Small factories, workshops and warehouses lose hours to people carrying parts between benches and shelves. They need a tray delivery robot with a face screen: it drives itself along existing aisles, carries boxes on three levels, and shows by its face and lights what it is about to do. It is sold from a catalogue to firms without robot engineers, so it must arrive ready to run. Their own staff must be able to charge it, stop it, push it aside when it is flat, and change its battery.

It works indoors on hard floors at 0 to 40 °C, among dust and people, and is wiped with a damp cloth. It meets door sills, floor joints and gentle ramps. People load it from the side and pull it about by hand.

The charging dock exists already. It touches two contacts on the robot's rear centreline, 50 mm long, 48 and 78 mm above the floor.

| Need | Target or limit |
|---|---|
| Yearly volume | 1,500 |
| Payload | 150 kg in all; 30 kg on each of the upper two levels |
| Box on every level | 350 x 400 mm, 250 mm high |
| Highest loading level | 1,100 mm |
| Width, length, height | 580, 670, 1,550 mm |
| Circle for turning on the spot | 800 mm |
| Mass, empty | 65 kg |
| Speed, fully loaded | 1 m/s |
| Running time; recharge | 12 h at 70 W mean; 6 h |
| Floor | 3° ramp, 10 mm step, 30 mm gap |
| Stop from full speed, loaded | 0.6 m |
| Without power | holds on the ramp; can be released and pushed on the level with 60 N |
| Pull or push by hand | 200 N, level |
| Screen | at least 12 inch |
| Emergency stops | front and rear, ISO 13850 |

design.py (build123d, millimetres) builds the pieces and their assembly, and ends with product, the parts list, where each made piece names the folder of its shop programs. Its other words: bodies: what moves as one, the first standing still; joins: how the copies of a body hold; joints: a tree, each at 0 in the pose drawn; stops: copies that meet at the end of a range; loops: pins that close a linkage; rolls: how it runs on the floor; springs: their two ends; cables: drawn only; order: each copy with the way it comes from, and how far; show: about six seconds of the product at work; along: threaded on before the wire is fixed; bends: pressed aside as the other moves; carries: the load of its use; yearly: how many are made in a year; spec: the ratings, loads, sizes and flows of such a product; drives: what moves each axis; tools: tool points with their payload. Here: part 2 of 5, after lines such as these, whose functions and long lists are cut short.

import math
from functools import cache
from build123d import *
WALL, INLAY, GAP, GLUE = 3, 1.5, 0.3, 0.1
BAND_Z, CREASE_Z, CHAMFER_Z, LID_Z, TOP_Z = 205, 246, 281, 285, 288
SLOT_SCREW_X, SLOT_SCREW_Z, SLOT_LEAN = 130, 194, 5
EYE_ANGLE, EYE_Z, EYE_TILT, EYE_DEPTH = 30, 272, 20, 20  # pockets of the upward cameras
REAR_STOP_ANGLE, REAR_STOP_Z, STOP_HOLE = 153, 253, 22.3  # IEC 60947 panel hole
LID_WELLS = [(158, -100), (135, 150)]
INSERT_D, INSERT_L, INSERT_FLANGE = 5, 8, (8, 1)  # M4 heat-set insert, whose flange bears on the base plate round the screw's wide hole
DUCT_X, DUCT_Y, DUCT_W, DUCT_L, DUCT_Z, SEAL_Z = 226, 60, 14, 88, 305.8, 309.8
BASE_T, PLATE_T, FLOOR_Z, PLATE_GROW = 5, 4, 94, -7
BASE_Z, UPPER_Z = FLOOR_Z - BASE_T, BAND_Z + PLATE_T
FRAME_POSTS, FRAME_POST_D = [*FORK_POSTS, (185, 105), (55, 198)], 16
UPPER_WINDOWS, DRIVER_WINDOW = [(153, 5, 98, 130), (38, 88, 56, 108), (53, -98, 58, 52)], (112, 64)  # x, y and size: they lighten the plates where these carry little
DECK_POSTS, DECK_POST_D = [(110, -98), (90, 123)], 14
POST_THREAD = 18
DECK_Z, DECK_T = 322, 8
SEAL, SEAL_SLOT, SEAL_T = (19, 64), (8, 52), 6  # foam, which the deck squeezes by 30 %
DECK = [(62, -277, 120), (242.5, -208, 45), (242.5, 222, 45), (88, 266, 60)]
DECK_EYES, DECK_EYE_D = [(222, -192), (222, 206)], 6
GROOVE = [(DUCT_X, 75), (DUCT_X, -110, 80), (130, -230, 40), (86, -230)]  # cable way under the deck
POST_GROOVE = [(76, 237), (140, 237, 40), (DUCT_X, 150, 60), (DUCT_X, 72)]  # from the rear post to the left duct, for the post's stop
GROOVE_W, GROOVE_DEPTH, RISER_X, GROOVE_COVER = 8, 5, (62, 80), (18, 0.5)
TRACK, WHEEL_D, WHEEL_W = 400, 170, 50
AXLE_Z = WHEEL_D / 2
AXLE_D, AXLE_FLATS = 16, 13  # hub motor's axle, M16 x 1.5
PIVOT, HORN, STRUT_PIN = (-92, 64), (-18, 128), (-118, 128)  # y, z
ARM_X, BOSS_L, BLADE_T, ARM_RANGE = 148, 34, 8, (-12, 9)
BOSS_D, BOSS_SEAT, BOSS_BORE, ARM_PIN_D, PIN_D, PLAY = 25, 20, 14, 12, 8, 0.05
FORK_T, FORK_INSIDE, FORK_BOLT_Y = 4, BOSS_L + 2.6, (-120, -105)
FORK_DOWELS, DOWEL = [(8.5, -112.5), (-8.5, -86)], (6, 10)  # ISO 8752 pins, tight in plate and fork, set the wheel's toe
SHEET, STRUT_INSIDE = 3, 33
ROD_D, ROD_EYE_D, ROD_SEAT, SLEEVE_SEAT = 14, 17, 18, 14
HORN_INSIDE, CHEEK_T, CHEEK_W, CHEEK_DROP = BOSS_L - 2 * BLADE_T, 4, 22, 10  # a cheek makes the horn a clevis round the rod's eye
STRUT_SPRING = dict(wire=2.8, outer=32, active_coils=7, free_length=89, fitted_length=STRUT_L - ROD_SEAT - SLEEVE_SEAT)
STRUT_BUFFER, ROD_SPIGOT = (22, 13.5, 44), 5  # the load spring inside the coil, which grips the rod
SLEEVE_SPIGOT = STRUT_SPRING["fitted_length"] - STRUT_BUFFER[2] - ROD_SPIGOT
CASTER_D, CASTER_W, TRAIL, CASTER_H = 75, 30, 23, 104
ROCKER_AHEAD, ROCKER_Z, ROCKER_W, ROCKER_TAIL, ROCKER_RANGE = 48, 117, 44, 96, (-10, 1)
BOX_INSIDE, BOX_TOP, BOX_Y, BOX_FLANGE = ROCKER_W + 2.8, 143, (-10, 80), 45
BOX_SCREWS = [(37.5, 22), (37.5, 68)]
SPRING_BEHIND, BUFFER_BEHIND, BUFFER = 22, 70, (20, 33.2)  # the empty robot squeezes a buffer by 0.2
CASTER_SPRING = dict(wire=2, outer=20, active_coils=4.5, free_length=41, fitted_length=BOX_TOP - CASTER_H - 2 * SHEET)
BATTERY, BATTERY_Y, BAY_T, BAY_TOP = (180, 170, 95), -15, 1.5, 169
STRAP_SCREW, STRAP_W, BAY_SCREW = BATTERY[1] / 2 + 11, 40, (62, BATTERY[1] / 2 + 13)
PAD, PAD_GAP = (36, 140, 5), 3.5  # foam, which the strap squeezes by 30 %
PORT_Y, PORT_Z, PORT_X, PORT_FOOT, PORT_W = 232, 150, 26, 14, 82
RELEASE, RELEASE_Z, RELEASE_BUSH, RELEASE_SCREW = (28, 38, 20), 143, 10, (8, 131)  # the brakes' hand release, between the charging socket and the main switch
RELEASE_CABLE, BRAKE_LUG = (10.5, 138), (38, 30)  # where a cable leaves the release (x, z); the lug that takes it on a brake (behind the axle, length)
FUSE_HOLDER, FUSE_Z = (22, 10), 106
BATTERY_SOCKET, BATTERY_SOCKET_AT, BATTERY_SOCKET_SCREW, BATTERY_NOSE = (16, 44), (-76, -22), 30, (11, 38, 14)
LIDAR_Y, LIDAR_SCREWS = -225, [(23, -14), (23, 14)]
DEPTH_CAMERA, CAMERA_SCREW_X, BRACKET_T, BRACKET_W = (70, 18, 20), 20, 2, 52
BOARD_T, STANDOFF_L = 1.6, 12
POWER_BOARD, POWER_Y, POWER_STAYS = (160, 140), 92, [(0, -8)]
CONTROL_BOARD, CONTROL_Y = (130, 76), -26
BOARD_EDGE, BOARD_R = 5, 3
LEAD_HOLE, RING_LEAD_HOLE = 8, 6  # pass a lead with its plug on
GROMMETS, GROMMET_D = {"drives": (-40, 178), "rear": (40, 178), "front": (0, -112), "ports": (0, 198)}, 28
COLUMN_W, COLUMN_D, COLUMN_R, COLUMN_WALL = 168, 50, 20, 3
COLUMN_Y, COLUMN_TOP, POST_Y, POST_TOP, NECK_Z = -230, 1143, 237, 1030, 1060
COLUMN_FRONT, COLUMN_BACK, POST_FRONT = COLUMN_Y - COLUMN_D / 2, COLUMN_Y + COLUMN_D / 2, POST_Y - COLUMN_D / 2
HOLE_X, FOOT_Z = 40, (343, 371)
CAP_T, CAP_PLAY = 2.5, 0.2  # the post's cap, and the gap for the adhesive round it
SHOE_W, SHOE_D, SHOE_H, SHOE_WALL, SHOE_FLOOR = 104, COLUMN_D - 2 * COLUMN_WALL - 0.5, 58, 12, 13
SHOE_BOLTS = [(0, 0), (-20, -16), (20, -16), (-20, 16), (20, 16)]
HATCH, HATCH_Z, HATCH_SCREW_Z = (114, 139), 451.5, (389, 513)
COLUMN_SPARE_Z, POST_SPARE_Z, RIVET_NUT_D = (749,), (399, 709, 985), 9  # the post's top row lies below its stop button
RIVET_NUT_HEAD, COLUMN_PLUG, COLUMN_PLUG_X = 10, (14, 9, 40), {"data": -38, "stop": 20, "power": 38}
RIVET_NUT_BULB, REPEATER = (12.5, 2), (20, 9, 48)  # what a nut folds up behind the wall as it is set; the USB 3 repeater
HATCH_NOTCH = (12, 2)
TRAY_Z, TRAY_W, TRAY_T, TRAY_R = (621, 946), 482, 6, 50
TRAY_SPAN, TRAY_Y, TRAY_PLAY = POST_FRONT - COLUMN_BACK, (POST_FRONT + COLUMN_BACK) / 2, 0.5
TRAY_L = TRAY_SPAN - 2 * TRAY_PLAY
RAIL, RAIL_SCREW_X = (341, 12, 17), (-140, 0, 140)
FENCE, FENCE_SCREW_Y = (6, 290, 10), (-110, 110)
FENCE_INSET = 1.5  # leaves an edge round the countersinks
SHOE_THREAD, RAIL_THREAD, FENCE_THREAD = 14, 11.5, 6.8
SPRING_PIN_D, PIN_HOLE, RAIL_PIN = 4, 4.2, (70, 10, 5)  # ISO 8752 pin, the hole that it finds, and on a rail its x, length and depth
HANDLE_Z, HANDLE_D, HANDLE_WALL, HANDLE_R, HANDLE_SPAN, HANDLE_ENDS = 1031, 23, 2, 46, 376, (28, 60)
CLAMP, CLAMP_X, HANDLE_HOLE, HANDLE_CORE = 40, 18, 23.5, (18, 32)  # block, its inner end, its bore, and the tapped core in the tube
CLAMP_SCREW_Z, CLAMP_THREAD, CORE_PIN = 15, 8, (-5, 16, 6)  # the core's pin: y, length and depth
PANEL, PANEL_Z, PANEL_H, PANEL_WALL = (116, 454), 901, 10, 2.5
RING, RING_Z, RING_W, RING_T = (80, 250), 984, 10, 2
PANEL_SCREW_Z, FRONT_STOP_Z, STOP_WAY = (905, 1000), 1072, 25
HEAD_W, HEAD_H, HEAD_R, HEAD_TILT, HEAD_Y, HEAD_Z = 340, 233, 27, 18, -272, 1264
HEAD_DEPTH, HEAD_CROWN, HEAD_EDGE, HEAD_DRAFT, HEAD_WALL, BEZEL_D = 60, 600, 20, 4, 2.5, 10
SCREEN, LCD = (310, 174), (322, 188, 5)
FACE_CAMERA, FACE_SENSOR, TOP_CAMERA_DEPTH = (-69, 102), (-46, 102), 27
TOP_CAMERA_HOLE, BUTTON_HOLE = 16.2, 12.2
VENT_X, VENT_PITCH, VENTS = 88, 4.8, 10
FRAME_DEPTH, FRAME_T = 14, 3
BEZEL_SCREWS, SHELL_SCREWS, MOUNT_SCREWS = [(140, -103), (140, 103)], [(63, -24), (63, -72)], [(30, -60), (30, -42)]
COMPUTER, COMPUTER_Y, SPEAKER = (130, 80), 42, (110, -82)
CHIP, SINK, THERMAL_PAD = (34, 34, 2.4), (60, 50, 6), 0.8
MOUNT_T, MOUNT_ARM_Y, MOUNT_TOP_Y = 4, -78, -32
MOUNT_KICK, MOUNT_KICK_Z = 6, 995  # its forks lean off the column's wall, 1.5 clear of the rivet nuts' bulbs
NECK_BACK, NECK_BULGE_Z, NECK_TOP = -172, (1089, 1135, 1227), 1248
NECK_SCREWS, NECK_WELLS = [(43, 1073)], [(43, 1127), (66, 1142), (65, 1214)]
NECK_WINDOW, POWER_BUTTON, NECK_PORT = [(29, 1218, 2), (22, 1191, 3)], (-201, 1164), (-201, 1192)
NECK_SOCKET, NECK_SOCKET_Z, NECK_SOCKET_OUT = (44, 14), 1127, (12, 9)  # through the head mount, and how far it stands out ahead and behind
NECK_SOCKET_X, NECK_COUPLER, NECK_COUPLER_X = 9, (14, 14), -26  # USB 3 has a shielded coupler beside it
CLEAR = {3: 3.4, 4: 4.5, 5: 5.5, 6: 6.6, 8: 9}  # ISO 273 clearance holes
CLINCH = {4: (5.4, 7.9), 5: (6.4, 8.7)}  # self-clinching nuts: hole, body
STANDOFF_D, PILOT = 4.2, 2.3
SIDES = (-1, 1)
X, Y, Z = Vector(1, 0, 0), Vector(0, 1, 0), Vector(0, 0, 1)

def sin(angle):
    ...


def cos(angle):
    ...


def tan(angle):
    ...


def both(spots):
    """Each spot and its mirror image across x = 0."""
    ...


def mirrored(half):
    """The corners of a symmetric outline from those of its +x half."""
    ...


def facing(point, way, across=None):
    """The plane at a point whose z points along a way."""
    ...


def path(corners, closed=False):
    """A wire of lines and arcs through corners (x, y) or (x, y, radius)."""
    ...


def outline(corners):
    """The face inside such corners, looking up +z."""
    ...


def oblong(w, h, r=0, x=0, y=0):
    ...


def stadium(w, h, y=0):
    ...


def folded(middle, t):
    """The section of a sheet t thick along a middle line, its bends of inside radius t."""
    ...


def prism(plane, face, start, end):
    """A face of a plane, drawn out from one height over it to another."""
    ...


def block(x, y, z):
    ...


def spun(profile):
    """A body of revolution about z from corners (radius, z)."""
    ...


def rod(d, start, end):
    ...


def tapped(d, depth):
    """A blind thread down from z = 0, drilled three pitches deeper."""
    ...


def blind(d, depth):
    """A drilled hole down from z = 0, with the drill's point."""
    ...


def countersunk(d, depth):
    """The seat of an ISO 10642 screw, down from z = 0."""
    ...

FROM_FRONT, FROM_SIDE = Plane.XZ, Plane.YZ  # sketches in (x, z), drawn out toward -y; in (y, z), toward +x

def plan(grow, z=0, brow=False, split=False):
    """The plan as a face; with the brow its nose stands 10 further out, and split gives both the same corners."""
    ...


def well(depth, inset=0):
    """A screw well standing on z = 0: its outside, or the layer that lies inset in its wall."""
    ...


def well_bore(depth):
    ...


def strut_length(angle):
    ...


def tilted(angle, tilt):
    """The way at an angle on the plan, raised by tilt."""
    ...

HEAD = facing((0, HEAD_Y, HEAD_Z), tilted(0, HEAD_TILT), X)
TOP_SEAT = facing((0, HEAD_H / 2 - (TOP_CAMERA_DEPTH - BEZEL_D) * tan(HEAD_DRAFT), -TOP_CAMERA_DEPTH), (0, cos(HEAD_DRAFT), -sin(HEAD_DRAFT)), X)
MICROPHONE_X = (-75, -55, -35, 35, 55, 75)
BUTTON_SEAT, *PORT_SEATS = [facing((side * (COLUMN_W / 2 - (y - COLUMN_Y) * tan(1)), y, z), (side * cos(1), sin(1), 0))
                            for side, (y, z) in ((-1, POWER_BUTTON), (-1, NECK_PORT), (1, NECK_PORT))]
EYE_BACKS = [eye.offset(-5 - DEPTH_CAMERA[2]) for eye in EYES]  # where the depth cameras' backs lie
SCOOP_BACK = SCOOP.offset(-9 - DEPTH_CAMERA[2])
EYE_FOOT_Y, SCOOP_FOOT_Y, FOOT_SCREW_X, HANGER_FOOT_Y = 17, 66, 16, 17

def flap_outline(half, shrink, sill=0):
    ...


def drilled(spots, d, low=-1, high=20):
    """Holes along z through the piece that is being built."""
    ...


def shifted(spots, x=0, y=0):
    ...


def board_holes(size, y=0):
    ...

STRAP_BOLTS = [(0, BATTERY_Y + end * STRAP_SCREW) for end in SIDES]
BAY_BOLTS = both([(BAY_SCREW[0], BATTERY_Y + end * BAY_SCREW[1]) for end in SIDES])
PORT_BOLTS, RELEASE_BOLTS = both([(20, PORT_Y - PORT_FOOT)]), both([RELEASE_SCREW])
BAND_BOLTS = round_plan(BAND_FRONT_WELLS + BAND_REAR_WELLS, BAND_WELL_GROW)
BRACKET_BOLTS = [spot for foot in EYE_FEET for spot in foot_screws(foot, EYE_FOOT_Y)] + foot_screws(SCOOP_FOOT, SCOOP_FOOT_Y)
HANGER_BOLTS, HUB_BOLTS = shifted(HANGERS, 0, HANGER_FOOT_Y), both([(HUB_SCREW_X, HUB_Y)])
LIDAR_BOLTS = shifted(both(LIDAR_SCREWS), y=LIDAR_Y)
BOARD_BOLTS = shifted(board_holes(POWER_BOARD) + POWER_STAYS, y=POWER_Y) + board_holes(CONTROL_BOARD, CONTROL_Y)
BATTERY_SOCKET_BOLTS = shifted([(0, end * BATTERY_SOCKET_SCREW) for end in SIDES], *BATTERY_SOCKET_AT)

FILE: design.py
@cache
def make_upper_plate():
    with BuildPart() as plate:
        with BuildSketch():
            add(plan(PLATE_GROW))
            for x, y, w, h in both(UPPER_WINDOWS):
                add(oblong(w, h, 16, x, y), mode=Mode.SUBTRACT)
            with Locations((0, CONTROL_Y)):
                RectangleRounded(96, 60, 15, mode=Mode.SUBTRACT)
            with Locations(BATTERY_SOCKET_AT):
                RectangleRounded(BATTERY_SOCKET[0] + 1, BATTERY_SOCKET[1] + 1, 2, mode=Mode.SUBTRACT)
        extrude(amount=PLATE_T)
        drilled(both(FRAME_POSTS + DECK_POSTS), CLEAR[8])
        drilled(BAND_BOLTS + both(LID_WELLS) + BRACKET_BOLTS + HUB_BOLTS + HANGER_BOLTS + BATTERY_SOCKET_BOLTS, 4)
        drilled(LIDAR_BOLTS, CLEAR[3])
        drilled(BOARD_BOLTS, STANDOFF_D)
        drilled(GROMMETS.values(), GROMMET_D)
        drilled([(0, LIDAR_Y)], 16)
    return plate.part


def post(d, length):
    with BuildPart() as bar:
        add(rod(d, 0, length))
        chamfer(bar.edges().filter_by(GeomType.CIRCLE), 0.5)
        with Locations(Plane.XY.offset(length), facing((0, 0, 0), -Z)):
            add(tapped(8, POST_THREAD), mode=Mode.SUBTRACT)
    return bar.part


@cache
def make_frame_post():
    return post(FRAME_POST_D, BAND_Z - FLOOR_Z)


@cache
def make_deck_post():
    return post(DECK_POST_D, DECK_Z - DECK_T - UPPER_Z)


def cross_hole(y, z, d):
    """A hole along x through the piece that is being built."""
    with Locations(facing((0, y, z), X)):
        add(rod(d, -100, 100), mode=Mode.SUBTRACT)


@cache
def make_arm_fork():
    half, (y, z) = (FORK_INSIDE + FORK_T) / 2, PIVOT
    with BuildPart() as fork:
        extrude(FROM_FRONT * folded(mirrored([(half, z - 14), (half, BASE_Z - FORK_T / 2)]), FORK_T), 140)
        extrude(FROM_SIDE * outline([(y - 36, BASE_Z + 1), (y - 36, z + 16), (y - 20, z + 10, 8), (y - 14, z - 14, 6), (y + 12, z - 14, 10), (y + 12, BASE_Z + 1)]), 30, both=True, mode=Mode.INTERSECT)
        cross_hole(y, z, ARM_PIN_D)
        drilled([(0, y) for y in FORK_BOLT_Y], CLEAR[6], BASE_Z - 10, BASE_Z + 1)
        drilled(FORK_DOWELS, DOWEL[0], BASE_Z - 10, BASE_Z + 1)
    return fork.part


@cache
def make_strut_bracket():
    half, (y, z) = (STRUT_INSIDE + SHEET) / 2, STRUT_PIN
    with BuildPart() as bracket:
        extrude(FROM_FRONT * folded(mirrored([(half, z + 12), (half, FLOOR_Z + SHEET / 2)]), SHEET), 140)
        extrude(FROM_SIDE * outline([(y - 16, BASE_Z), (y + 19, BASE_Z), (y + 19, z + 12, 5), (y - 16, z + 12, 5)]), 30, both=True, mode=Mode.INTERSECT)
        cross_hole(y, z, PIN_D)
        drilled([(0, y) for y in FORK_BOLT_Y], CLEAR[6], BASE_Z, FLOOR_Z + 10)
    return bracket.part


@cache
def make_swing_arm():
    """In its own plane, about the pivot: x to the rear, y up."""
    axle, horn = Vector(0, AXLE_Z) - Vector(*PIVOT), Vector(*HORN) - Vector(*PIVOT)
    with BuildPart() as arm:
        with BuildSketch():
            add(outline([(-17, -17, 16), (40, -17, 60), (axle.X + 20, axle.Y - 20, 16), (axle.X + 20, axle.Y + 16, 20), (horn.X + 8, horn.Y + 11, 9),
                         (horn.X - 11, horn.Y + 11, 9), (horn.X - 12, axle.Y + 9, 14), (22, 17, 40), (-17, 17, 16)]))
            Circle(BOSS_SEAT / 2, mode=Mode.SUBTRACT)
            with Locations(horn):
                Circle(PIN_D / 2, mode=Mode.SUBTRACT)
            with BuildSketch(mode=Mode.SUBTRACT):  # takes the motor's axle by its two flats
                with Locations(axle):
                    Circle(AXLE_D / 2 + 0.15)
                    Rectangle(20, AXLE_FLATS + 0.3, mode=Mode.INTERSECT)
        extrude(amount=BLADE_T)
    return arm.part


@cache
def make_horn_cheek():
    """About the horn's pin, with its foot on x = 0, where it is welded all round to the arm; the pin's eyes are then reamed in line."""
    t, half = CHEEK_T, CHEEK_W / 2
    with BuildPart() as cheek:
        extrude(FROM_FRONT * folded([(0, -CHEEK_DROP - t / 2), (HORN_INSIDE + t / 2, -CHEEK_DROP - t / 2), (HORN_INSIDE + t / 2, half)], t), half, both=True)
        fillet(cheek.edges().filter_by(Axis.X).group_by(Axis.Z)[-1], half - 2)
        cross_hole(0, 0, PIN_D)
    return cheek.part


BOSS_PROFILE = [(BOSS_SEAT / 2 - 0.5, 0), ((BOSS_SEAT - PLAY) / 2, 0.5), ((BOSS_SEAT - PLAY) / 2, BLADE_T), (BOSS_D / 2, BLADE_T), (BOSS_D / 2, BOSS_L - 0.5), (BOSS_D / 2 - 0.5, BOSS_L)]


@cache
def make_arm_boss():
    """Its seat locates it in the arm, and a fillet weld runs round its shoulder."""
    with BuildPart() as boss:
        revolve(Plane.XZ * outline([(BOSS_BORE / 2, 0), *BOSS_PROFILE, (BOSS_BORE / 2, BOSS_L)]))
    return boss.part


CLIPS = {PIN_D: (7, 14, 0.9), ARM_PIN_D: (9, 18.5, 1.1)}  # DIN 6799: groove, outside, thickness
PIN_END, PIN_FLOAT = 3, 0.2
ARM_PIN_GRIP, STRUT_PIN_GRIP, ROCKER_PIN_GRIP = FORK_INSIDE + 2 * FORK_T, STRUT_INSIDE + 2 * SHEET, BOX_INSIDE + 2 * SHEET
HORN_PIN_GRIP = BLADE_T + HORN_INSIDE + CHEEK_T


def pin(d, grip):
    """A ground pin about z = 0, with a groove for a clip at each end."""
    groove, _, t = CLIPS[d]
    r, start = (d - PLAY) / 2, grip / 2 + PIN_FLOAT
    half = [(start, r), (start, groove / 2), (start + t + 0.05, groove / 2), (start + t + 0.05, r), (start + PIN_END - 0.5, r), (start + PIN_END, r - 0.5), (start + PIN_END, 0)]
    with BuildPart() as shaft:
        revolve(Plane.XZ * outline([(r, z) for z, r in mirrored(half[::-1])]))
    return shaft.part


@cache
def make_arm_pin():
    return pin(ARM_PIN_D, ARM_PIN_GRIP)


@cache
def make_strut_pin():
    return pin(PIN_D, STRUT_PIN_GRIP)


@cache
def make_horn_pin():
    return pin(PIN_D, HORN_PIN_GRIP)


@cache
def make_rocker_pin():
    return pin(PIN_D, ROCKER_PIN_GRIP)


ROD_SLOT = sorted(strut_length(angle) for angle in ARM_RANGE)  # its ends stop the arm both ways
ROD_R, EYE_R, ROD_END = ROD_D / 2 - PLAY, ROD_EYE_D / 2, math.ceil(ROD_SLOT[1]) + 10
SEAT_R, SPIGOT_R = STRUT_SPRING["outer"] / 2, STRUT_SPRING["outer"] / 2 - STRUT_SPRING["wire"] - GAP
ROD_PROFILE = [(EYE_R - 0.5, -9), (EYE_R, -8.5), (EYE_R, ROD_SEAT - 3), (SEAT_R, ROD_SEAT - 3), (SEAT_R, ROD_SEAT), (SPIGOT_R, ROD_SEAT), (SPIGOT_R, ROD_SEAT + ROD_SPIGOT - 1),
               (SPIGOT_R - 1, ROD_SEAT + ROD_SPIGOT), (ROD_R, ROD_SEAT + ROD_SPIGOT), (ROD_R, ROD_END - 1), (ROD_R - 1, ROD_END)]
SLEEVE_PROFILE = [(SEAT_R - 1, -10), (SEAT_R, -9), (SEAT_R, SLEEVE_SEAT), (SPIGOT_R, SLEEVE_SEAT), (SPIGOT_R, SLEEVE_SEAT + SLEEVE_SPIGOT - 1), (SPIGOT_R - 1, SLEEVE_SEAT + SLEEVE_SPIGOT)]


@cache
def make_strut_rod():
    """Along z from the eye that the arm's horn takes."""
    with BuildPart() as bar:
        revolve(Plane.XZ * outline([(0, -9), *ROD_PROFILE, (0, ROD_END)]))
        cross_hole(0, 0, PIN_D)
        with BuildSketch(FROM_SIDE):
            with Locations((0, sum(ROD_SLOT) / 2)):
                SlotCenterToCenter(ROD_SLOT[1] - ROD_SLOT[0], PIN_D + 0.1, rotation=90)
        extrude(amount=ROD_D, both=True, mode=Mode.SUBTRACT)
    return bar.part


@cache
def make_strut_sleeve():
    with BuildPart() as sleeve:
        revolve(Plane.XZ * outline([(ROD_D / 2, SLEEVE_PROFILE[0][1]), *SLEEVE_PROFILE, (ROD_D / 2, SLEEVE_PROFILE[-1][1])]))
        cross_hole(0, 0, PIN_D)
    return sleeve.part


def tube(outer, inner, length):
    with BuildPart() as part:
        with BuildSketch():
            Circle(outer / 2)
            Circle(inner / 2, mode=Mode.SUBTRACT)
        extrude(amount=length)
    return part.part


@cache
def make_strut_spring():
    return tube(STRUT_SPRING["outer"], STRUT_SPRING["outer"] - 2 * STRUT_SPRING["wire"], STRUT_SPRING["fitted_length"])


@cache
def make_caster_spring():
    return tube(CASTER_SPRING["outer"], CASTER_SPRING["outer"] - 2 * CASTER_SPRING["wire"], CASTER_SPRING["fitted_length"])


@cache
def make_caster_box():
    """About the rocker's pivot in plan."""
    half, (front, rear) = (BOX_INSIDE + SHEET) / 2, BOX_Y
    foot = FLOOR_Z + SHEET / 2
    with BuildPart() as box:
        extrude(FROM_FRONT.offset(-front) * folded(mirrored([(BOX_FLANGE, foot), (half, foot), (half, BOX_TOP - SHEET / 2)]), SHEET), front - rear)
        for side in SIDES:  # the corners that come near the shell
            add(prism(Plane.XY, outline([(side * 33, front - 1), (side * 50, front - 1), (side * 50, front + 21)]), BASE_Z, BOX_TOP), mode=Mode.SUBTRACT)
        cross_hole(0, ROCKER_Z, PIN_D)
        drilled(both(BOX_SCREWS), CLEAR[5], BASE_Z, FLOOR_Z + 5)
        drilled([(0, SPRING_BEHIND)], 6, BOX_TOP - 5, BOX_TOP + 1)
        drilled([(0, BUFFER_BEHIND)], CLEAR[6], BOX_TOP - 5, BOX_TOP + 1)
    return box.part


@cache
def make_caster_rocker():
    """Its floor stands under the buffer; its cheeks meet the box's roof under a hard blow, and run on as two ears, which land on the base plate at full droop."""
    half, droop, bump, floor_end = (ROCKER_W - SHEET) / 2, -ROCKER_RANGE[0], ROCKER_RANGE[1], BOX_Y[1]
    ear = ROCKER_Z + (ROCKER_TAIL * sin(droop) - ROCKER_Z + FLOOR_Z) / cos(droop)
    roof = BOX_TOP - 2 * SHEET + math.sqrt(SHEET ** 2 - (SHEET - (BOX_INSIDE - ROCKER_W) / 2) ** 2)  # in the box's bends
    top = ROCKER_Z + (roof - ROCKER_Z) * cos(bump) - floor_end * sin(bump)
    brow = ROCKER_Z + 14
    with BuildPart() as rocker:
        extrude(FROM_FRONT.offset(10) * folded(mirrored([(half, top), (half, CASTER_H + SHEET / 2)]), SHEET), -10 - ROCKER_TAIL)
        extrude(FROM_SIDE * outline([(-10, CASTER_H - 1), (floor_end, CASTER_H - 1), (floor_end, ear), (ROCKER_TAIL, ear), (ROCKER_TAIL, top, 3), (BUFFER_BEHIND - 10, top), (-10, brow, 8)]),
                30, both=True, mode=Mode.INTERSECT)
        cross_hole(0, ROCKER_Z, PIN_D + 2)
        drilled([(0, SPRING_BEHIND)], 6, BASE_Z, ROCKER_Z)
        drilled([(0, ROCKER_AHEAD)], 12.5, BASE_Z, ROCKER_Z)
    return rocker.part


SPIGOT_PROFILE = [(2.7, -2.8), (3.015, -2.5), (3.015, 0), (7, 0), (7, 5), (6, 6)]


@cache
def make_spring_spigot():
    """Its stub is knurled."""
    with BuildPart() as spigot:
        revolve(Plane.XZ * outline([(0, -2.8), *SPIGOT_PROFILE, (0, 6)]))
    return spigot.part


@cache
def make_battery_bay():
    """Its floor is screwed under the base plate, and its walls rise through it."""
    half, reach = (BATTERY[0] + BAY_T) / 2 + GAP, BAY_SCREW[1] + 8
    with BuildPart() as bay:
        extrude(FROM_FRONT * folded(mirrored([(half, BAY_TOP - BASE_Z + BAY_T), (half, BAY_T / 2)]), BAY_T), reach, both=True)
        for x, y in both([(BAY_SCREW[0] + 42, end * (BATTERY[1] / 2 + 20)) for end in SIDES]):
            add(prism(Plane.XY, oblong(60, 40, 3, x, y), -1, 100), mode=Mode.SUBTRACT)
        with BuildSketch(FROM_SIDE):
            with Locations((-43, 45), (43, 45)):
                RectangleRounded(55, 44, 9)
        extrude(amount=half + 5, both=True, mode=Mode.SUBTRACT)
        drilled(shifted(BAY_BOLTS, y=-BATTERY_Y), CLEAR[5])
        drilled(shifted(STRAP_BOLTS, y=-BATTERY_Y), CLINCH[5][0])
    return bay.part


@cache
def make_battery_strap():
    half, top = (BATTERY[1] + BAY_T) / 2 + GAP, BATTERY[2] + PAD_GAP + BAY_T / 2
    with BuildPart() as strap:
        extrude(FROM_SIDE * folded(mirrored([(STRAP_SCREW + 8, BAY_T / 2), (half, BAY_T / 2), (half, top)]), BAY_T), STRAP_W / 2, both=True)
        drilled(shifted(STRAP_BOLTS, y=-BATTERY_Y), CLEAR[5])
    return strap.part


@cache
def make_port_bracket():
    """Holds the charging socket, the brakes' release and the main switch behind the port flap, and the main fuse behind the service flap."""
    t, high = BAY_T, PORT_Z - FLOOR_Z
    with BuildPart() as bracket:
        extrude(FROM_SIDE * folded([(-PORT_FOOT - 8, t / 2), (-t / 2, t / 2), (-t / 2, high + 20)], t), PORT_W / 2, both=True)
        with BuildSketch(FROM_FRONT):
            with Locations((-PORT_X, high)):
                Circle(8.1)
            with Locations((PORT_X, high)):
                Rectangle(19.2, 12.9)  # for a 21 x 15 rocker switch
            with Locations((0, FUSE_Z - FLOOR_Z)):
                Rectangle(FUSE_HOLDER[0] + GAP, FUSE_HOLDER[1] + GAP)
            with Locations((0, high + 20)):  # the release drops in from above
                SlotCenterToCenter(40, RELEASE_BUSH + GAP, rotation=90)
            with Locations(*shifted(RELEASE_BOLTS, y=-FLOOR_Z)):
                Circle(CLEAR[4] / 2)
        extrude(amount=5, both=True, mode=Mode.SUBTRACT)
        drilled(shifted(PORT_BOLTS, y=-PORT_Y), CLEAR[4])
    return bracket.part


@cache
def make_liner_hanger():
    """Hangs under the upper plate, from z = 0, and takes a screw of the slot liner."""
    drop, t = BAND_Z - SLOT_SCREW_Z, BRACKET_T
    seat = facing((0, 0, -drop), tilted(0, SLOT_LEAN), X)
    middle = lambda z: (t / 2 / cos(SLOT_LEAN) + (z + drop) * tan(SLOT_LEAN), z)
    with BuildPart() as hanger:
        extrude(FROM_SIDE * folded([(HANGER_FOOT_Y + 7, -t / 2), middle(-t / 2), middle(-drop - 8)], t), 8, both=True)
        with Locations(seat.offset(0).shift_origin(seat.from_local_coords((0, -WALL * tan(SLOT_LEAN), 0)))):
            add(rod(CLINCH[4][0], -5, 1), mode=Mode.SUBTRACT)
        drilled([(0, HANGER_FOOT_Y)], CLEAR[4], -5, 1)
    return hanger.part


def camera_bracket(high, tilt, foot_y, upright):
    """Carries a depth camera whose back lies at (0, 0, high), looking along -y and raised by tilt."""
    t, seat = BRACKET_T, facing((0, 0, high), tilted(0, tilt), X)
    on_seat = lambda v: tuple(seat.from_local_coords((0, v, -t / 2)))[1:]
    knee = on_seat(-16 if upright else (t / 2 - on_seat(0)[1]) / cos(tilt))
    with BuildPart() as bracket:
        extrude(FROM_SIDE * folded([(foot_y + 8, t / 2), *[(knee[0], t / 2)] * upright, knee, on_seat(9)], t), BRACKET_W / 2, both=True)
        with Locations(seat):
            drilled(both([(CAMERA_SCREW_X, 0)]), CLEAR[3], -t - 1, 1)
        drilled(both([(FOOT_SCREW_X, foot_y)]), CLEAR[4], -1, t + 1)
    return bracket.part


@cache
def make_eye_bracket():
    return camera_bracket(EYE_BACKS[0].origin.Z - UPPER_Z, EYE_TILT, EYE_FOOT_Y, True)


@cache
def make_scoop_bracket():
    return camera_bracket(SCOOP_BACK.origin.Z - UPPER_Z, -45, SCOOP_FOOT_Y, False)


def board(size, stays=()):
    with BuildPart() as laminate:
        extrude(oblong(*size, BOARD_R), BOARD_T)
        drilled([*board_holes(size), *stays], 3.2)
    return laminate.part


@cache
def make_power_board():
    return board(POWER_BOARD, POWER_STAYS)


@cache
def make_control_board():
    return board(CONTROL_BOARD)


# ---------------------------------------------------------------- deck, uprights and trays
DECK_BOLTS = shifted(SHOE_BOLTS, y=COLUMN_Y) + shifted(SHOE_BOLTS, y=POST_Y)


def groove_path(side):
    return path([(side * x, *rest) for x, *rest in GROOVE[:-1] + [(RISER_X[1] - 4, GROOVE[-1][1])]])


@cache
def make_deck():
    """Its top is z = 0."""
    with BuildPart() as deck:
        with BuildSketch():
            add(outline(mirrored(DECK)))
            with Locations(*both([(sum(RISER_X) / 2, COLUMN_Y)]), (sum(RISER_X) / 2, POST_Y)):
                SlotOverall(RISER_X[1] - RISER_X[0], 12, mode=Mode.SUBTRACT)
        extrude(amount=-DECK_T)
        for side in SIDES:
            add(prism(Plane.XY, Face(groove_path(side).offset_2d(GROOVE_W / 2)), -DECK_T - 1, GROOVE_DEPTH - DECK_T), mode=Mode.SUBTRACT)
        add(prism(Plane.XY, Face(path(POST_GROOVE).offset_2d(GROOVE_W / 2 - 1)), -DECK_T - 1, GROOVE_DEPTH - DECK_T), mode=Mode.SUBTRACT)
        drilled(DECK_BOLTS, CLEAR[6], -DECK_T - 1, 1)
        drilled(both(DECK_EYES), DECK_EYE_D, -DECK_T - 1, 1)
        with Locations(*both(DECK_POSTS)):
            add(countersunk(8, DECK_T), mode=Mode.SUBTRACT)
    return deck.part


@cache
def make_groove_cover():
    """Keeps the leads in the deck's groove, from the duct's seal to the column; turned over, it serves the other side."""
    width, t = GROOVE_COVER
    way = path([(DUCT_X, DUCT_Y - (SEAL[1] + width) / 2 - GLUE), *GROOVE[1:-1], (RISER_X[0] + 4, GROOVE[-1][1])])
    with BuildPart() as cover:
        extrude(Face(way.offset_2d(width / 2)), t, dir=Z)
    return cover.part


@cache
def make_post_groove_cover():
    """Keeps the stop's lead in its groove, from the rear post to the duct's seal."""
    width, t = GROOVE_COVER
    way = path([(RISER_X[0] + 4, POST_Y), *POST_GROOVE[1:-1], (DUCT_X, DUCT_Y + (SEAL[1] + width) / 2 + GLUE)])
    with BuildPart() as cover:
        extrude(Face(way.offset_2d(width / 2)), t, dir=Z)
    return cover.part


def wall_holes(spots, d, side, depth=COLUMN_WALL + 1, face=COLUMN_D / 2):
    """Holes at (x, z) in the front (side -1) or back wall of the upright or shoe that is being built."""
    with Locations(*[facing((x, side * face, z), Y * side) for x, z in spots]):
        add(rod(d, -depth, 1), mode=Mode.SUBTRACT)


def nut_seats(spots, side):
    """Countersunk holes for the flush heads of rivet nuts, in the upright that is being built."""
    r, head = RIVET_NUT_D / 2, RIVET_NUT_HEAD / 2
    with Locations(*[facing((x, side * COLUMN_D / 2, z), Y * side) for x, z in spots]):
        add(spun([(0, 0), (head, 0), (r, r - head), (r, -COLUMN_WALL - 1), (0, -COLUMN_WALL - 1)]), mode=Mode.SUBTRACT)


def rows_of(heights, middle=False):
    return [(x, z) for z in heights for x in (-HOLE_X, *[0] * middle, HOLE_X)]


OUTER_FOOT, INNER_FOOT = rows_of(FOOT_Z), rows_of(FOOT_Z, True)
RAIL_BOLTS = rows_of([z + RAIL[2] / 2 for z in TRAY_Z])
COLUMN_NUTS, POST_NUTS = RAIL_BOLTS + rows_of(COLUMN_SPARE_Z), RAIL_BOLTS + rows_of(POST_SPARE_Z, True)
PANEL_BOLTS = both([((RING[0] - RING_W) / 2, z) for z in PANEL_SCREW_Z])
HATCH_WINDOW, RING_LEAD = (104, 108), ((RING[0] - RING_W) / 2, 950)
SHOE_SECTION = mirrored([(SHOE_D / 2, 0, 1), (SHOE_D / 2, SHOE_H, 2), (SHOE_D / 2 - SHOE_WALL, SHOE_H, 1), (SHOE_D / 2 - SHOE_WALL, SHOE_FLOOR, 1)])


@cache
def make_shoe():
    """Its three-screw side is +y."""
    with BuildPart() as shoe:
        extrude(FROM_SIDE * outline(SHOE_SECTION), SHOE_W / 2, both=True)
        wall_holes(shifted(OUTER_FOOT, y=-DECK_Z), 6, -1, SHOE_WALL + 1, SHOE_D / 2)
        wall_holes(shifted(INNER_FOOT, y=-DECK_Z), 6, 1, SHOE_WALL + 1, SHOE_D / 2)
        drilled(SHOE_BOLTS[:1], 6, -1, SHOE_FLOOR + 1)
        with Locations(*[facing((x, y, 0), -Z) for x, y in SHOE_BOLTS[1:]]):
            add(tapped(6, SHOE_THREAD), mode=Mode.SUBTRACT)
    return shoe.part


def upright_section():
    return oblong(COLUMN_W, COLUMN_D, COLUMN_R) - oblong(COLUMN_W - 2 * COLUMN_WALL, COLUMN_D - 2 * COLUMN_WALL, COLUMN_R - COLUMN_WALL)

@cache
def make_column():
    back = FROM_FRONT.offset(-COLUMN_D / 2)
    with BuildPart() as column:
        extrude(Plane.XY.offset(DECK_Z) * upright_section(), COLUMN_TOP - DECK_Z)
        add(block((-COLUMN_W, COLUMN_W), (0, COLUMN_D), (NECK_Z, COLUMN_TOP)), mode=Mode.SUBTRACT)
        extrude(back * oblong(HATCH[0] + 2 * GAP, HATCH[1] + 2 * GAP, 6, 0, HATCH_Z), INLAY, mode=Mode.SUBTRACT)
        extrude(back * oblong(*HATCH_WINDOW, 8, 0, HATCH_Z), COLUMN_WALL + 1, mode=Mode.SUBTRACT)
        wall_holes(OUTER_FOOT, CLEAR[6], -1)
        wall_holes(PANEL_BOLTS, PILOT, -1)
        wall_holes([(0, FRONT_STOP_Z)], STOP_WAY, -1)
        wall_holes([RING_LEAD], LEAD_HOLE, -1)
        wall_holes(INNER_FOOT + rows_of([HANDLE_Z]), CLEAR[6], 1)
        nut_seats(COLUMN_NUTS, 1)
        wall_holes(rows_of(HATCH_SCREW_Z), CLINCH[4][0], 1)
        cross_hole(0, HANDLE_Z, HANDLE_HOLE)
    return column.part


@cache
def make_rear_post():
    with BuildPart() as upright:
        extrude(Plane.XY.offset(DECK_Z) * upright_section(), POST_TOP - DECK_Z)
        wall_holes(OUTER_FOOT, CLEAR[6], 1)
        wall_holes(INNER_FOOT, CLEAR[6], -1)
        nut_seats(POST_NUTS, -1)
    return upright.part


@cache
def make_post_cap():
    wall = COLUMN_WALL + CAP_PLAY
    inside = (COLUMN_W - 2 * wall, COLUMN_D - 2 * wall, COLUMN_R - wall)
    with BuildPart() as cap:
        extrude(oblong(COLUMN_W, COLUMN_D, COLUMN_R), CAP_T)
        chamfer(cap.edges().group_by(Axis.Z)[-1], 1)
        extrude(oblong(*inside), 8, dir=-Z, taper=0.6)
        extrude(Plane.XY.offset(-9) * oblong(inside[0] - 4, inside[1] - 4, inside[2] - 2), 9, taper=1, mode=Mode.SUBTRACT)
        drilled([(0, 0)], STOP_HOLE, -1, CAP_T + 1)
    return cap.part


@cache
def make_hatch():
    with BuildPart() as hatch:
        extrude(oblong(*HATCH, 6) - oblong(HATCH_NOTCH[0], 2 * HATCH_NOTCH[1], 1, 0, HATCH[1] / 2), INLAY)
        drilled(shifted(rows_of(HATCH_SCREW_Z), y=-HATCH_Z), CLEAR[4])
    return hatch.part


TRAY_RAILS = [(0, end * (TRAY_SPAN - RAIL[1]) / 2) for end in SIDES]
TRAY_FENCES = both([((TRAY_W - FENCE[0]) / 2 - FENCE_INSET, 0)])
TRAY_RAIL_BOLTS = [(x, y) for _, y in TRAY_RAILS for x in RAIL_SCREW_X]
TRAY_FENCE_BOLTS = [(x, y) for x, _ in TRAY_FENCES for y in FENCE_SCREW_Y]
TRAY_PINS = shifted(TRAY_RAILS, RAIL_PIN[0])


@cache
def make_tray():
    """Its top is z = 0."""
    with BuildPart() as tray:
        extrude(oblong(TRAY_W, TRAY_L, TRAY_R), -TRAY_T)
        with Locations(*[facing((x, y, -TRAY_T), -Z) for x, y in TRAY_RAIL_BOLTS]):
            add(countersunk(4, TRAY_T), mode=Mode.SUBTRACT)
        with Locations(*[facing((x, y, -TRAY_T), -Z) for x, y in TRAY_FENCE_BOLTS]):
            add(countersunk(3, TRAY_T), mode=Mode.SUBTRACT)
        drilled(TRAY_PINS, PIN_HOLE, -TRAY_T - 1, 1)
    return tray.part


@cache
def make_tray_rail():
    with BuildPart() as rail:
        extrude(oblong(*RAIL[:2]), RAIL[2])
        wall_holes(rows_of([RAIL[2] / 2]), CLEAR[6], 1, RAIL[1] + 1, RAIL[1] / 2)
        with Locations(*[facing((x, 0, 0), -Z) for x in RAIL_SCREW_X]):
            add(tapped(4, RAIL_THREAD), mode=Mode.SUBTRACT)
        with Locations(facing((RAIL_PIN[0], 0, 0), -Z)):
            add(blind(SPRING_PIN_D, RAIL_PIN[2]), mode=Mode.SUBTRACT)
    return rail.part


@cache
def make_tray_fence():
    with BuildPart() as fence:
        extrude(oblong(*FENCE[:2]), FENCE[2])
        with Locations(*[facing((0, y, 0), -Z) for y in FENCE_SCREW_Y]):
            add(tapped(3, FENCE_THREAD), mode=Mode.SUBTRACT)
    return fence.part


HANDLE_BEND_X = (HANDLE_SPAN - HANDLE_D) / 2 - HANDLE_R


@cache
def make_handle():
    """A hook on +x: out of the column, forward through a half turn, and back toward the middle."""
    with BuildPart() as handle:
        with BuildLine() as way:
            Line((HANDLE_ENDS[0], 0), (HANDLE_BEND_X, 0))
            CenterArc((HANDLE_BEND_X, -HANDLE_R), HANDLE_R, 90, -180)
            Line((HANDLE_BEND_X, -2 * HANDLE_R), (HANDLE_ENDS[1], -2 * HANDLE_R))
        with BuildSketch(FROM_SIDE.offset(HANDLE_ENDS[0])):
            Circle(HANDLE_D / 2)
            Circle(HANDLE_D / 2 - HANDLE_WALL, mode=Mode.SUBTRACT)
        sweep(path=way.wire())
        wall_holes([(HOLE_X, 0)], CLEAR[6], 1, HANDLE_D + 1, HANDLE_D / 2)
    return handle.part


CORE_Y, CLAMP_Y = (HANDLE_D - HANDLE_CORE[0]) / 2 - HANDLE_WALL, (HANDLE_D - HANDLE_HOLE) / 2  # the screw draws core and tube to the back of their bores
CLAMP_FRONT, CLAMP_BACK = COLUMN_WALL - COLUMN_D / 2 + 0.5, COLUMN_D / 2 - COLUMN_WALL - MOUNT_T
CLAMP_BOLTS = [(HOLE_X, end * CLAMP_SCREW_Z) for end in SIDES]


@cache
def make_handle_core():
    """Bonded flush in the tube's end, set by a screw through both; the pin in its face clocks the handle in its block."""
    d, length = HANDLE_CORE
    with BuildPart() as core:
        with BuildSketch(FROM_SIDE.offset(HANDLE_ENDS[0])):
            Circle(d / 2)
        extrude(amount=length)
        wall_holes([(HOLE_X, 0)], 6, 1, d + 1, d / 2)
        with Locations(facing((HANDLE_ENDS[0], CORE_PIN[0], 0), -X)):
            add(blind(SPRING_PIN_D, CORE_PIN[2]), mode=Mode.SUBTRACT)
    return core.part


@cache
def make_handle_block():
    """Screwed to the head mount; the handle bottoms in its bore."""
    with BuildPart() as clamp:
        add(block((CLAMP_X, CLAMP_X + CLAMP), (CLAMP_FRONT, CLAMP_BACK), (-CLAMP / 2, CLAMP / 2)))
        with Locations(facing((CLAMP_X + CLAMP, CLAMP_Y, 0), X)):
            add(blind(HANDLE_HOLE, CLAMP_X + CLAMP - HANDLE_ENDS[0]), mode=Mode.SUBTRACT)
            add(spun([(0, 0), (HANDLE_HOLE / 2 + 1, 0), (HANDLE_HOLE / 2 - 1, -2), (0, -2)]), mode=Mode.SUBTRACT)
        cross_hole(CORE_Y + CORE_PIN[0], 0, PIN_HOLE)
        wall_holes([(HOLE_X, 0)], CLEAR[6], 1, CLAMP_BACK, CLAMP_BACK)
        with Locations(*[facing((x, CLAMP_BACK, z), Y) for x, z in CLAMP_BOLTS]):
            add(tapped(4, CLAMP_THREAD), mode=Mode.SUBTRACT)
    return clamp.part


def ring(inset):
    """The light ring's outline, drawn in from both edges."""
    return stadium(RING[0] - 2 * inset, RING[1] - 2 * inset, RING_Z) - stadium(RING[0] - 2 * RING_W + 2 * inset, RING[1] - 2 * RING_W + 2 * inset, RING_Z)


def panel_body(inset=0):
    slope = 0.9
    rows = [Plane.XY.offset(z) * stadium(PANEL[0] - 2 * less, PANEL[1] - 2 * less, PANEL_Z) for z in (-bool(inset), PANEL_H - inset) for less in [inset * math.hypot(1, slope) + slope * z]]
    return Solid.make_loft([row.outer_wire() for row in rows], ruled=True)


def ring_channel(inset, low, high):
    """The channel under the light ring, with its draft."""
    with BuildPart() as channel:
        for width, sign, mode in ((RING[0], 1, Mode.ADD), (RING[0] - 2 * RING_W, -1, Mode.SUBTRACT)):
            less = [sign * (inset + (PANEL_H - z) * tan(1)) for z in (low, high)]
            loft([Plane.XY.offset(z) * stadium(width - 2 * n, width + RING[1] - RING[0] - 2 * n, RING_Z) for z, n in zip((low, high), less)], ruled=True, mode=mode)
    return channel.solid()


@cache
def make_oval_panel():
    """Flat on z = 0, with y as its height on the column."""
    with BuildPart() as panel:
        add(panel_body())
        add(panel_body(PANEL_WALL), mode=Mode.SUBTRACT)
        add(ring_channel(-1.6, 0, PANEL_H - 1))
        add(ring_channel(1, 2, PANEL_H + 1), mode=Mode.SUBTRACT)
        extrude(Plane.XY.offset(PANEL_H - RING_T) * ring(-0.2), RING_T, mode=Mode.SUBTRACT)
        drilled(PANEL_BOLTS, CLEAR[3], -1, 3)
        drilled([RING_LEAD], RING_LEAD_HOLE, -1, 3)
        drilled([(0, FRONT_STOP_Z)], STOP_HOLE)
    return panel.part


@cache
def make_light_ring():
    with BuildPart() as lens:
        extrude(ring(0), RING_T)
    return lens.part


# ---------------------------------------------------------------- head and neck
@cache
def head_body(inset=0):
    """The solid inside the head's rear shell, or inside a layer of it."""
    with BuildPart() as body:
        lead = 2 * bool(inset)
        less = inset - lead * tan(HEAD_DRAFT)
        extrude(Plane.XY.offset(lead - BEZEL_D) * oblong(HEAD_W - 2 * less, HEAD_H - 2 * less, HEAD_R - less), HEAD_DEPTH, dir=-Z, taper=HEAD_DRAFT)
        with BuildSketch(FROM_FRONT):
            with Locations((0, HEAD_CROWN - HEAD_DEPTH)):
                Circle(HEAD_CROWN - inset)
        extrude(amount=HEAD_H, both=True, mode=Mode.INTERSECT)
        fillet(body.faces().filter_by(GeomType.CYLINDER).sort_by(SortBy.AREA)[-1].edges(), HEAD_EDGE - inset)
    return body.solid()


def head_wells():
    return [facing((x, y, -FRAME_DEPTH - FRAME_T), -Z) for x, y in both(SHELL_SCREWS)]


@cache
def head_moulding():
    with BuildPart() as shell:
        add(head_body())
        add(head_body(HEAD_WALL), mode=Mode.SUBTRACT)
        add([seat * well(50) & head_body(1) for seat in head_wells()])
        with Locations(*head_wells()):
            add(well_bore(50), mode=Mode.SUBTRACT)
        extrude(Plane.XY.offset(-44) * oblong(108, 68, 6, 0, -60), 20, dir=-Z, mode=Mode.SUBTRACT)  # the neck passes here
        with BuildSketch(Plane.XY.offset(-30)):
            with Locations(*both([(VENT_X + k * VENT_PITCH, -99) for k in range(VENTS)])):
                Rectangle(2.2, 17)
        extrude(amount=-32, mode=Mode.SUBTRACT)
    return shell.part


@cache
def make_head_shell():
    with BuildPart() as shell:
        add(head_moulding())
        with Locations(TOP_SEAT):
            drilled([(0, 0)], TOP_CAMERA_HOLE, -HEAD_WALL - 1, 1)
            drilled([(x, 0) for x in MICROPHONE_X], 1.5, -HEAD_WALL - 1, 1)
    return shell.part


@cache
def make_bezel():
    with BuildPart() as bezel:
        extrude(Plane.XY.offset(-BEZEL_D) * oblong(HEAD_W, HEAD_H, HEAD_R), BEZEL_D, taper=1.5)
        fillet(bezel.edges().group_by(Axis.Z)[-1], HEAD_WALL)
        extrude(Plane.XY.offset(-BEZEL_D) * oblong(HEAD_W - 2 * HEAD_WALL, HEAD_H - 2 * HEAD_WALL, HEAD_R - HEAD_WALL), BEZEL_D - HEAD_WALL, taper=1.5, mode=Mode.SUBTRACT)
        extrude(oblong(SCREEN[0] + 2 * GAP, SCREEN[1] + 2 * GAP, 1), -BEZEL_D, mode=Mode.SUBTRACT)
        with Locations(*both(BEZEL_SCREWS)):
            add(spun([(1.22, -FRAME_DEPTH), (3, -FRAME_DEPTH), (3.15, -HEAD_WALL), (1.1, -HEAD_WALL)]))
        drilled([FACE_CAMERA], 8, -BEZEL_D, 1)
        drilled([FACE_SENSOR], 3, -BEZEL_D, 1)
    return bezel.part


@cache
def make_head_frame():
    """Its rear face is z = 0."""
    with BuildPart() as frame:
        with BuildSketch():
            RectangleRounded(HEAD_W - 2 * HEAD_WALL - 1.6, HEAD_H - 2 * HEAD_WALL - 1.6, HEAD_R - HEAD_WALL)
            with Locations((-110, 30), (110, 30)):
                RectangleRounded(56, 110, 12, mode=Mode.SUBTRACT)
            with Locations((FACE_CAMERA[0] + 9, FACE_CAMERA[1] - 2)):
                SlotOverall(30, 12, mode=Mode.SUBTRACT)
        extrude(amount=FRAME_T)
        drilled(both(BEZEL_SCREWS), CLEAR[3])
        drilled(both(SHELL_SCREWS), CLINCH[4][0])
        drilled(both(MOUNT_SCREWS), CLINCH[5][0])
        drilled(board_holes(COMPUTER, COMPUTER_Y), STANDOFF_D)
    return frame.part


@cache
def make_heat_sink():
    """Leads the processor's heat into the head frame, which spreads it over the whole head."""
    with BuildPart() as sink:
        Box(*SINK, align=(Align.CENTER, Align.CENTER, Align.MIN))
    return sink.part


MOUNT_BACK = COLUMN_BACK - COLUMN_WALL
MOUNT_SEAT = HEAD.offset(-FRAME_DEPTH - FRAME_T - MOUNT_T)
BLOCK_BOLTS = shifted(both(CLAMP_BOLTS), y=HANDLE_Z)


@cache
def make_head_mount():
    """Its two forks stand on the shanks of the upper tray's rivet nuts; it rises inside the column and the neck, and its tongue reaches forward into the head."""
    t, y = MOUNT_T, MOUNT_BACK - MOUNT_T / 2
    on_head = lambda v: MOUNT_SEAT.from_local_coords((0, v, t / 2))
    elbow = on_head(MOUNT_ARM_Y)
    knee_z = elbow.Z - (y - elbow.Y) * tan(HEAD_TILT)
    leaning = facing((0, y, MOUNT_KICK_Z), tilted(0, MOUNT_KICK), X)
    slot, lap = (RIVET_NUT_D + GAP) / 2, 3
    seat = (RAIL_BOLTS[-1][1] + RIVET_NUT_D / 2 - MOUNT_KICK_Z + t / 2 * sin(MOUNT_KICK)) / cos(MOUNT_KICK)
    toe, crotch = seat - 13, -10
    forks = [(HOLE_X - 14, crotch, 10), (HOLE_X - 14, toe, 2), (HOLE_X - slot - 3, toe), (HOLE_X - slot, toe + 5), (HOLE_X - slot, seat, 4),
             (HOLE_X + slot, seat, 4), (HOLE_X + slot, toe + 5), (HOLE_X + slot + 3, toe), (HOLE_X + 14, toe, 2), (60, crotch, 6), (60, -lap)]
    leg = [(60, MOUNT_KICK_Z + lap), (60, 1118, 6), (75, 1133, 6), (75, 1223, 6), (52, 1223, 6), (52, knee_z - 14, 3), (44, knee_z - 14, 3), (44, knee_z - 6, 0)]
    with BuildPart() as mount:
        extrude(FROM_FRONT.offset(-MOUNT_BACK) * outline(mirrored(leg)), t)
        extrude(FROM_SIDE * folded([(y, MOUNT_KICK_Z + lap), (y, MOUNT_KICK_Z), tuple(leaning.from_local_coords((0, -lap, 0)))[1:]], t), 60, both=True)
        extrude(leaning * outline(mirrored(forks)), t / 2, both=True)
        extrude(FROM_SIDE * folded([(y, knee_z - 10), (y, knee_z), (elbow.Y, elbow.Z), tuple(on_head(MOUNT_TOP_Y))[1:]], t), 44, both=True)
        wall_holes(rows_of([HANDLE_Z]), CLEAR[6], 1, t + 1, MOUNT_BACK)
        wall_holes(both(NECK_SCREWS + NECK_WELLS), 4, 1, t + 1, MOUNT_BACK)
        for (w, h), x in ((NECK_SOCKET, NECK_SOCKET_X), (NECK_COUPLER, NECK_COUPLER_X)):
            extrude(FROM_FRONT.offset(-MOUNT_BACK) * oblong(w + GAP, h + GAP, 1, x, NECK_SOCKET_Z), t, mode=Mode.SUBTRACT)
        with Locations(*[facing((x, MOUNT_BACK, z), Y) for x, z in BLOCK_BOLTS]):
            add(countersunk(4, t), mode=Mode.SUBTRACT)
        with Locations(MOUNT_SEAT):
            drilled(both(MOUNT_SCREWS), CLEAR[5], -1, t + 1)
    return mount.part


def neck_body(inset=0, bottom=NECK_Z + GAP):
    """The column's section, swelling to the rear behind the head."""
    def row(z, back, half=COLUMN_W / 2):
        front = COLUMN_FRONT - 8 - inset
        side = lambda y: half - inset - (y - COLUMN_Y) * tan(1)
        return (Plane.XY.offset(z) * outline(mirrored([(side(front), front), (side(back), back - inset, COLUMN_R - inset)]))).outer_wire()
    z0, z1, z2 = (z + inset * lift for z, lift in zip(NECK_BULGE_Z, (0.2, 0.5, -0.6)))
    swell = [row(z0 + (z1 - z0) * k / 4, COLUMN_BACK + (NECK_BACK - COLUMN_BACK) * (k / 4) ** 2) for k in range(5)]
    top = row(NECK_TOP - inset * 1.3, COLUMN_BACK - 10 + inset / 2, COLUMN_W / 2 - 16)
    return Solid.make_loft(swell).fuse(Solid.make_loft([row(bottom, COLUMN_BACK), swell[0]], ruled=True), Solid.make_loft([swell[-1], row(z2, NECK_BACK), top], ruled=True))


def neck_wells():
    return [facing((x, MOUNT_BACK, z), Y) for x, z in both(NECK_WELLS)]


def neck_front():
    """What lies ahead of the neck cover's rim: the head, and the column's front half."""
    return [HEAD * head_body(-0.5), block((-150, 150), (-400, COLUMN_Y + GAP), (1000, COLUMN_TOP + GAP)), block((-150, 150), (-400, COLUMN_FRONT + 8), (1000, 1300))]


@cache
def neck_moulding():
    with BuildPart() as cover:
        add(neck_body())
        add(neck_body(WALL, NECK_Z - 1), mode=Mode.SUBTRACT)
        add([seat * well(40) & neck_body(1) for seat in neck_wells()])
        with Locations(*neck_wells()):
            add(well_bore(40), mode=Mode.SUBTRACT)
        for ahead in neck_front():
            add(ahead, mode=Mode.SUBTRACT)
        extrude(FROM_FRONT.offset(-NECK_BACK) * flap_outline(NECK_WINDOW, 0), INLAY, mode=Mode.SUBTRACT)
        extrude(FROM_FRONT.offset(-NECK_BACK) * flap_outline(NECK_WINDOW, 5), WALL + 1, mode=Mode.SUBTRACT)
        wall_holes(both(NECK_SCREWS), CLEAR[4], 1, WALL + 1, COLUMN_BACK)
    return cover.part


@cache
def make_neck_cover():
    with BuildPart() as cover:
        add(neck_moulding())
        with Locations(BUTTON_SEAT, *PORT_SEATS):
            add(rod(BUTTON_HOLE, -WALL - 2, 1), mode=Mode.SUBTRACT)
    return cover.part


# ---------------------------------------------------------------- bought parts
KEY = {3: 2.5, 4: 3, 5: 4, 6: 5, 8: 6}
CAP_HEAD = {3: 5.5, 4: 7, 5: 8.5, 6: 10, 8: 13}
BUTTON_HEAD = {3: 5.7, 4: 7.6, 5: 9.5, 6: 10.5}


def screw(d, length, head, key, top, deep):
    with BuildPart() as part:
        revolve(Plane.XZ * outline([(0, -length), (0.4 * d, -length), (d / 2, 0.1 * d - length), *head, (0, top)]))
        with BuildSketch(Plane.XY.offset(top)):
            RegularPolygon(key / 2, 6, major_radius=False)
        extrude(amount=-deep, mode=Mode.SUBTRACT)
    return part.part


@cache
def make_cap_screw(d, length):
    r = CAP_HEAD[d] / 2
    return screw(d, length, [(d / 2, 0), (r, 0), (r, 0.9 * d), (r - 0.1 * d, d)], KEY[d], d, 0.55 * d)


@cache
def make_button_screw(d, length):
    r = BUTTON_HEAD[d] / 2
    return screw(d, length, [(d / 2, 0), (r, 0), (r, 0.08 * d), (0.8 * r, 0.36 * d), (0.45 * r, 0.55 * d)], 0.62 * d, 0.55 * d, 0.33 * d)


@cache
def make_countersunk_screw(d, length):
    return screw(d, length, [(d / 2, -0.62 * d), (1.12 * d, 0)], 0.62 * d, 0, 0.4 * d)


@cache
def make_tapping_screw():
    return screw(2.9, 9.5, [(1.45, 0), (2.75, 0), (2.75, 1.4), (1.8, 2.4)], 2, 2.4, 1.3)


@cache
def make_nut(d, flats, height):
    with BuildPart() as nut:
        with BuildSketch():
            RegularPolygon(flats / 2, 6, major_radius=False)
            Circle(d / 2, mode=Mode.SUBTRACT)
        extrude(amount=height)
    return nut.part


LOCK_NUTS = {6: (10, 5.2, 7), 12: (18, 10.8, 14.4)}  # ISO 7040: flats, height of the hexagon, height


@cache
def make_lock_nut(d):
    flats, hexagon, height = LOCK_NUTS[d]
    with BuildPart() as nut:
        add(make_nut(d, flats, hexagon))
        revolve(Plane.XZ * outline([(d / 2, hexagon), (0.47 * flats, hexagon), (0.4 * flats, height), (d / 2, height)]))
    return nut.part


@cache
def make_insert():
    flange, t = INSERT_FLANGE
    return turned([(2, 0), (flange / 2, 0), (flange / 2, -t), (INSERT_D / 2, -t), (INSERT_D / 2, -INSERT_L), (2, -INSERT_L)])


def turned(profile):
    with BuildPart() as part:
        revolve(Plane.XZ * outline(profile))
    return part.part


@cache
def make_clinch_nut(d):
    hole, body = CLINCH[d]
    return turned([(d / 2, -0.9), (hole / 2, -0.9), (hole / 2, 0), (body / 2, 0), (body / 2, 2), (d / 2, 2)])


@cache
def make_standoff():
    return tube(STANDOFF_D, 3, STANDOFF_L)


@cache
def make_rivet_nut():
    """As it is set, with its bulb behind the wall."""
    r, head, (bulb, t) = RIVET_NUT_D / 2, RIVET_NUT_HEAD / 2, RIVET_NUT_BULB
    return turned([(3, 0), (head, 0), (r, r - head), (r, -COLUMN_WALL), (bulb / 2, -COLUMN_WALL, 0.8), (bulb / 2, -COLUMN_WALL - t, 0.8), (r, -COLUMN_WALL - t), (r, -14), (3, -14)])


@cache
def make_spring_pin(d, length):
    r, bore = d / 2, 0.3 * d
    return turned([(bore, 0), (r - 0.3, 0), (r, 0.7), (r, length - 0.7), (r - 0.3, length), (bore, length)])


@cache
def make_clip(d):
    groove, outside, t = CLIPS[d]
    with BuildPart() as clip:
        with BuildSketch():
            Circle(outside / 2)
            Circle(groove / 2, mode=Mode.SUBTRACT)
            Polygon((0, -0.42 * groove), (outside, -0.42 * groove), (outside, 0.42 * groove), (0, 0.42 * groove), align=None, mode=Mode.SUBTRACT)
        extrude(amount=t)
    return clip.part


@cache
def make_bush(d, length):
    """A flanged plain bush, its flange on z = 0."""
    return turned([(d / 2, 1), (d / 2 + 3.5, 1), (d / 2 + 3.5, 0), (d / 2 + 1, 0), (d / 2 + 1, 1 - length), (d / 2, 1 - length)])


@cache
def make_buffer():
    d, h = BUFFER
    return turned([(0, -12), (3, -12), (3, 0), (d / 2, 0), (d / 2, h, 2), (0, h)])


@cache
def make_strut_buffer():
    return tube(*STRUT_BUFFER)


@cache
def make_grommet():
    r = GROMMET_D / 2
    return turned([(r - 2.5, -1.5), (r + 1.2, -1.5), (r + 1.2, 0), (r, 0), (r, PLATE_T), (r + 1.2, PLATE_T), (r + 1.2, PLATE_T + 1.5), (r - 2.5, PLATE_T + 1.5)])


@cache
def make_lead_bush(d, t):
    return turned([(d / 2 - 0.8, -t), (d / 2 + 0.02, -t), (d / 2 + 0.02, 0), (d / 2 + 1, 0), (d / 2 + 1, 1), (d / 2 - 0.8, 1)])


TIE_D, TIE_H = 6.4, 6.5  # the bundle that a tie holds, and its height over the mount


@cache
def make_lead_tie():
    """A mount on z = 0, with its tie drawn tight round a lead that runs along y."""
    with BuildPart() as tie:
        extrude(oblong(12, 12, 1), 2.6)
        with BuildSketch(FROM_FRONT):
            with Locations((0, TIE_H)):
                Circle(TIE_D / 2 + 1.2)
                Circle(TIE_D / 2, mode=Mode.SUBTRACT)
        extrude(amount=1.5, both=True)
    return tie.part


@cache
def make_battery_pad():
    return case(PAD, 3)


@cache
def make_handle_plug():
    r = HANDLE_D / 2 - HANDLE_WALL + 0.02
    return turned([(0, 2), (HANDLE_D / 2, 2, 1.5), (HANDLE_D / 2, 0), (r, 0), (r, -11), (r - 1, -12), (r - 2, -12), (r - 2, 0), (0, 0)])


AXLE_SEAT = ARM_X + BOSS_L / 2 - TRACK / 2
AXLE_END, DRUM_R, MAGNET_R, BEARING_Z = AXLE_SEAT - 25, 66, 55, (-12, 17)
STACK_Z, STACK_L, COVER_Z, HUB_Z, BRAKE_R, BRAKE_Z = -7, 32, (-14, -11), (29, 32), 46, (-31, -14.3)


@cache
def make_motor_stator():
    inner, outer = BEARING_Z
    with BuildPart() as stator:
        revolve(Plane.XZ * outline([(3.5, AXLE_END), (AXLE_D / 2, AXLE_END), (AXLE_D / 2, AXLE_SEAT), (11, AXLE_SEAT), (11, inner - 0.2), (8.47, inner - 0.2), (8.47, inner + 12.2), (12, inner + 12.2),
                                    (12, outer - 0.2), (8.47, outer - 0.2), (8.47, outer + 11.5), (0, outer + 11.5), (0, 9), (3.5, 9)]))
        for side in SIDES:
            add(block((-10, 10), sorted((side * AXLE_FLATS / 2, side * 10)), (AXLE_END, AXLE_SEAT)), mode=Mode.SUBTRACT)
        with BuildSketch(Plane.XY.offset(STACK_Z)):  # laminations: 27 teeth on a yoke
            Circle(MAGNET_R - 0.6)
            with PolarLocations(46, 27):
                Rectangle(12, 5.5, mode=Mode.SUBTRACT)
            with PolarLocations(53, 27):
                Rectangle(4, 2, mode=Mode.SUBTRACT)
            Circle(33, mode=Mode.SUBTRACT)
        extrude(amount=STACK_L)
        with BuildSketch(Plane.XY.offset(STACK_Z + STACK_L / 2)):
            with PolarLocations(22.5, 5):
                Rectangle(23, 7)
        extrude(amount=3, both=True)
    return stator.part


@cache
def make_motor_encoder():
    with BuildPart() as encoder:
        add(rod(52, 2, 3.6))
        add(rod(24, 2, 4), mode=Mode.SUBTRACT)
    return encoder.part


@cache
def make_motor_brake():
    """Keyed on the axle; without current its springs clamp a friction disc that turns with the cover. A cable in its lug lifts it by hand."""
    (back, face), (behind_axle, length) = BRAKE_Z, BRAKE_LUG
    with BuildPart() as brake:
        revolve(Plane.XZ * outline([(11, back), (BRAKE_R, back, 1), (BRAKE_R, back + 11), (BRAKE_R - 5, back + 11), (BRAKE_R - 5, face - 2), (BRAKE_R, face - 2), (BRAKE_R, face), (11, face)]))
        extrude(FROM_FRONT * outline([(behind_axle + u, back + v, r) for u, v, r in mirrored([(4, 0, 0), (4, -10, 3)])]), length / 2, both=True)
    return brake.part
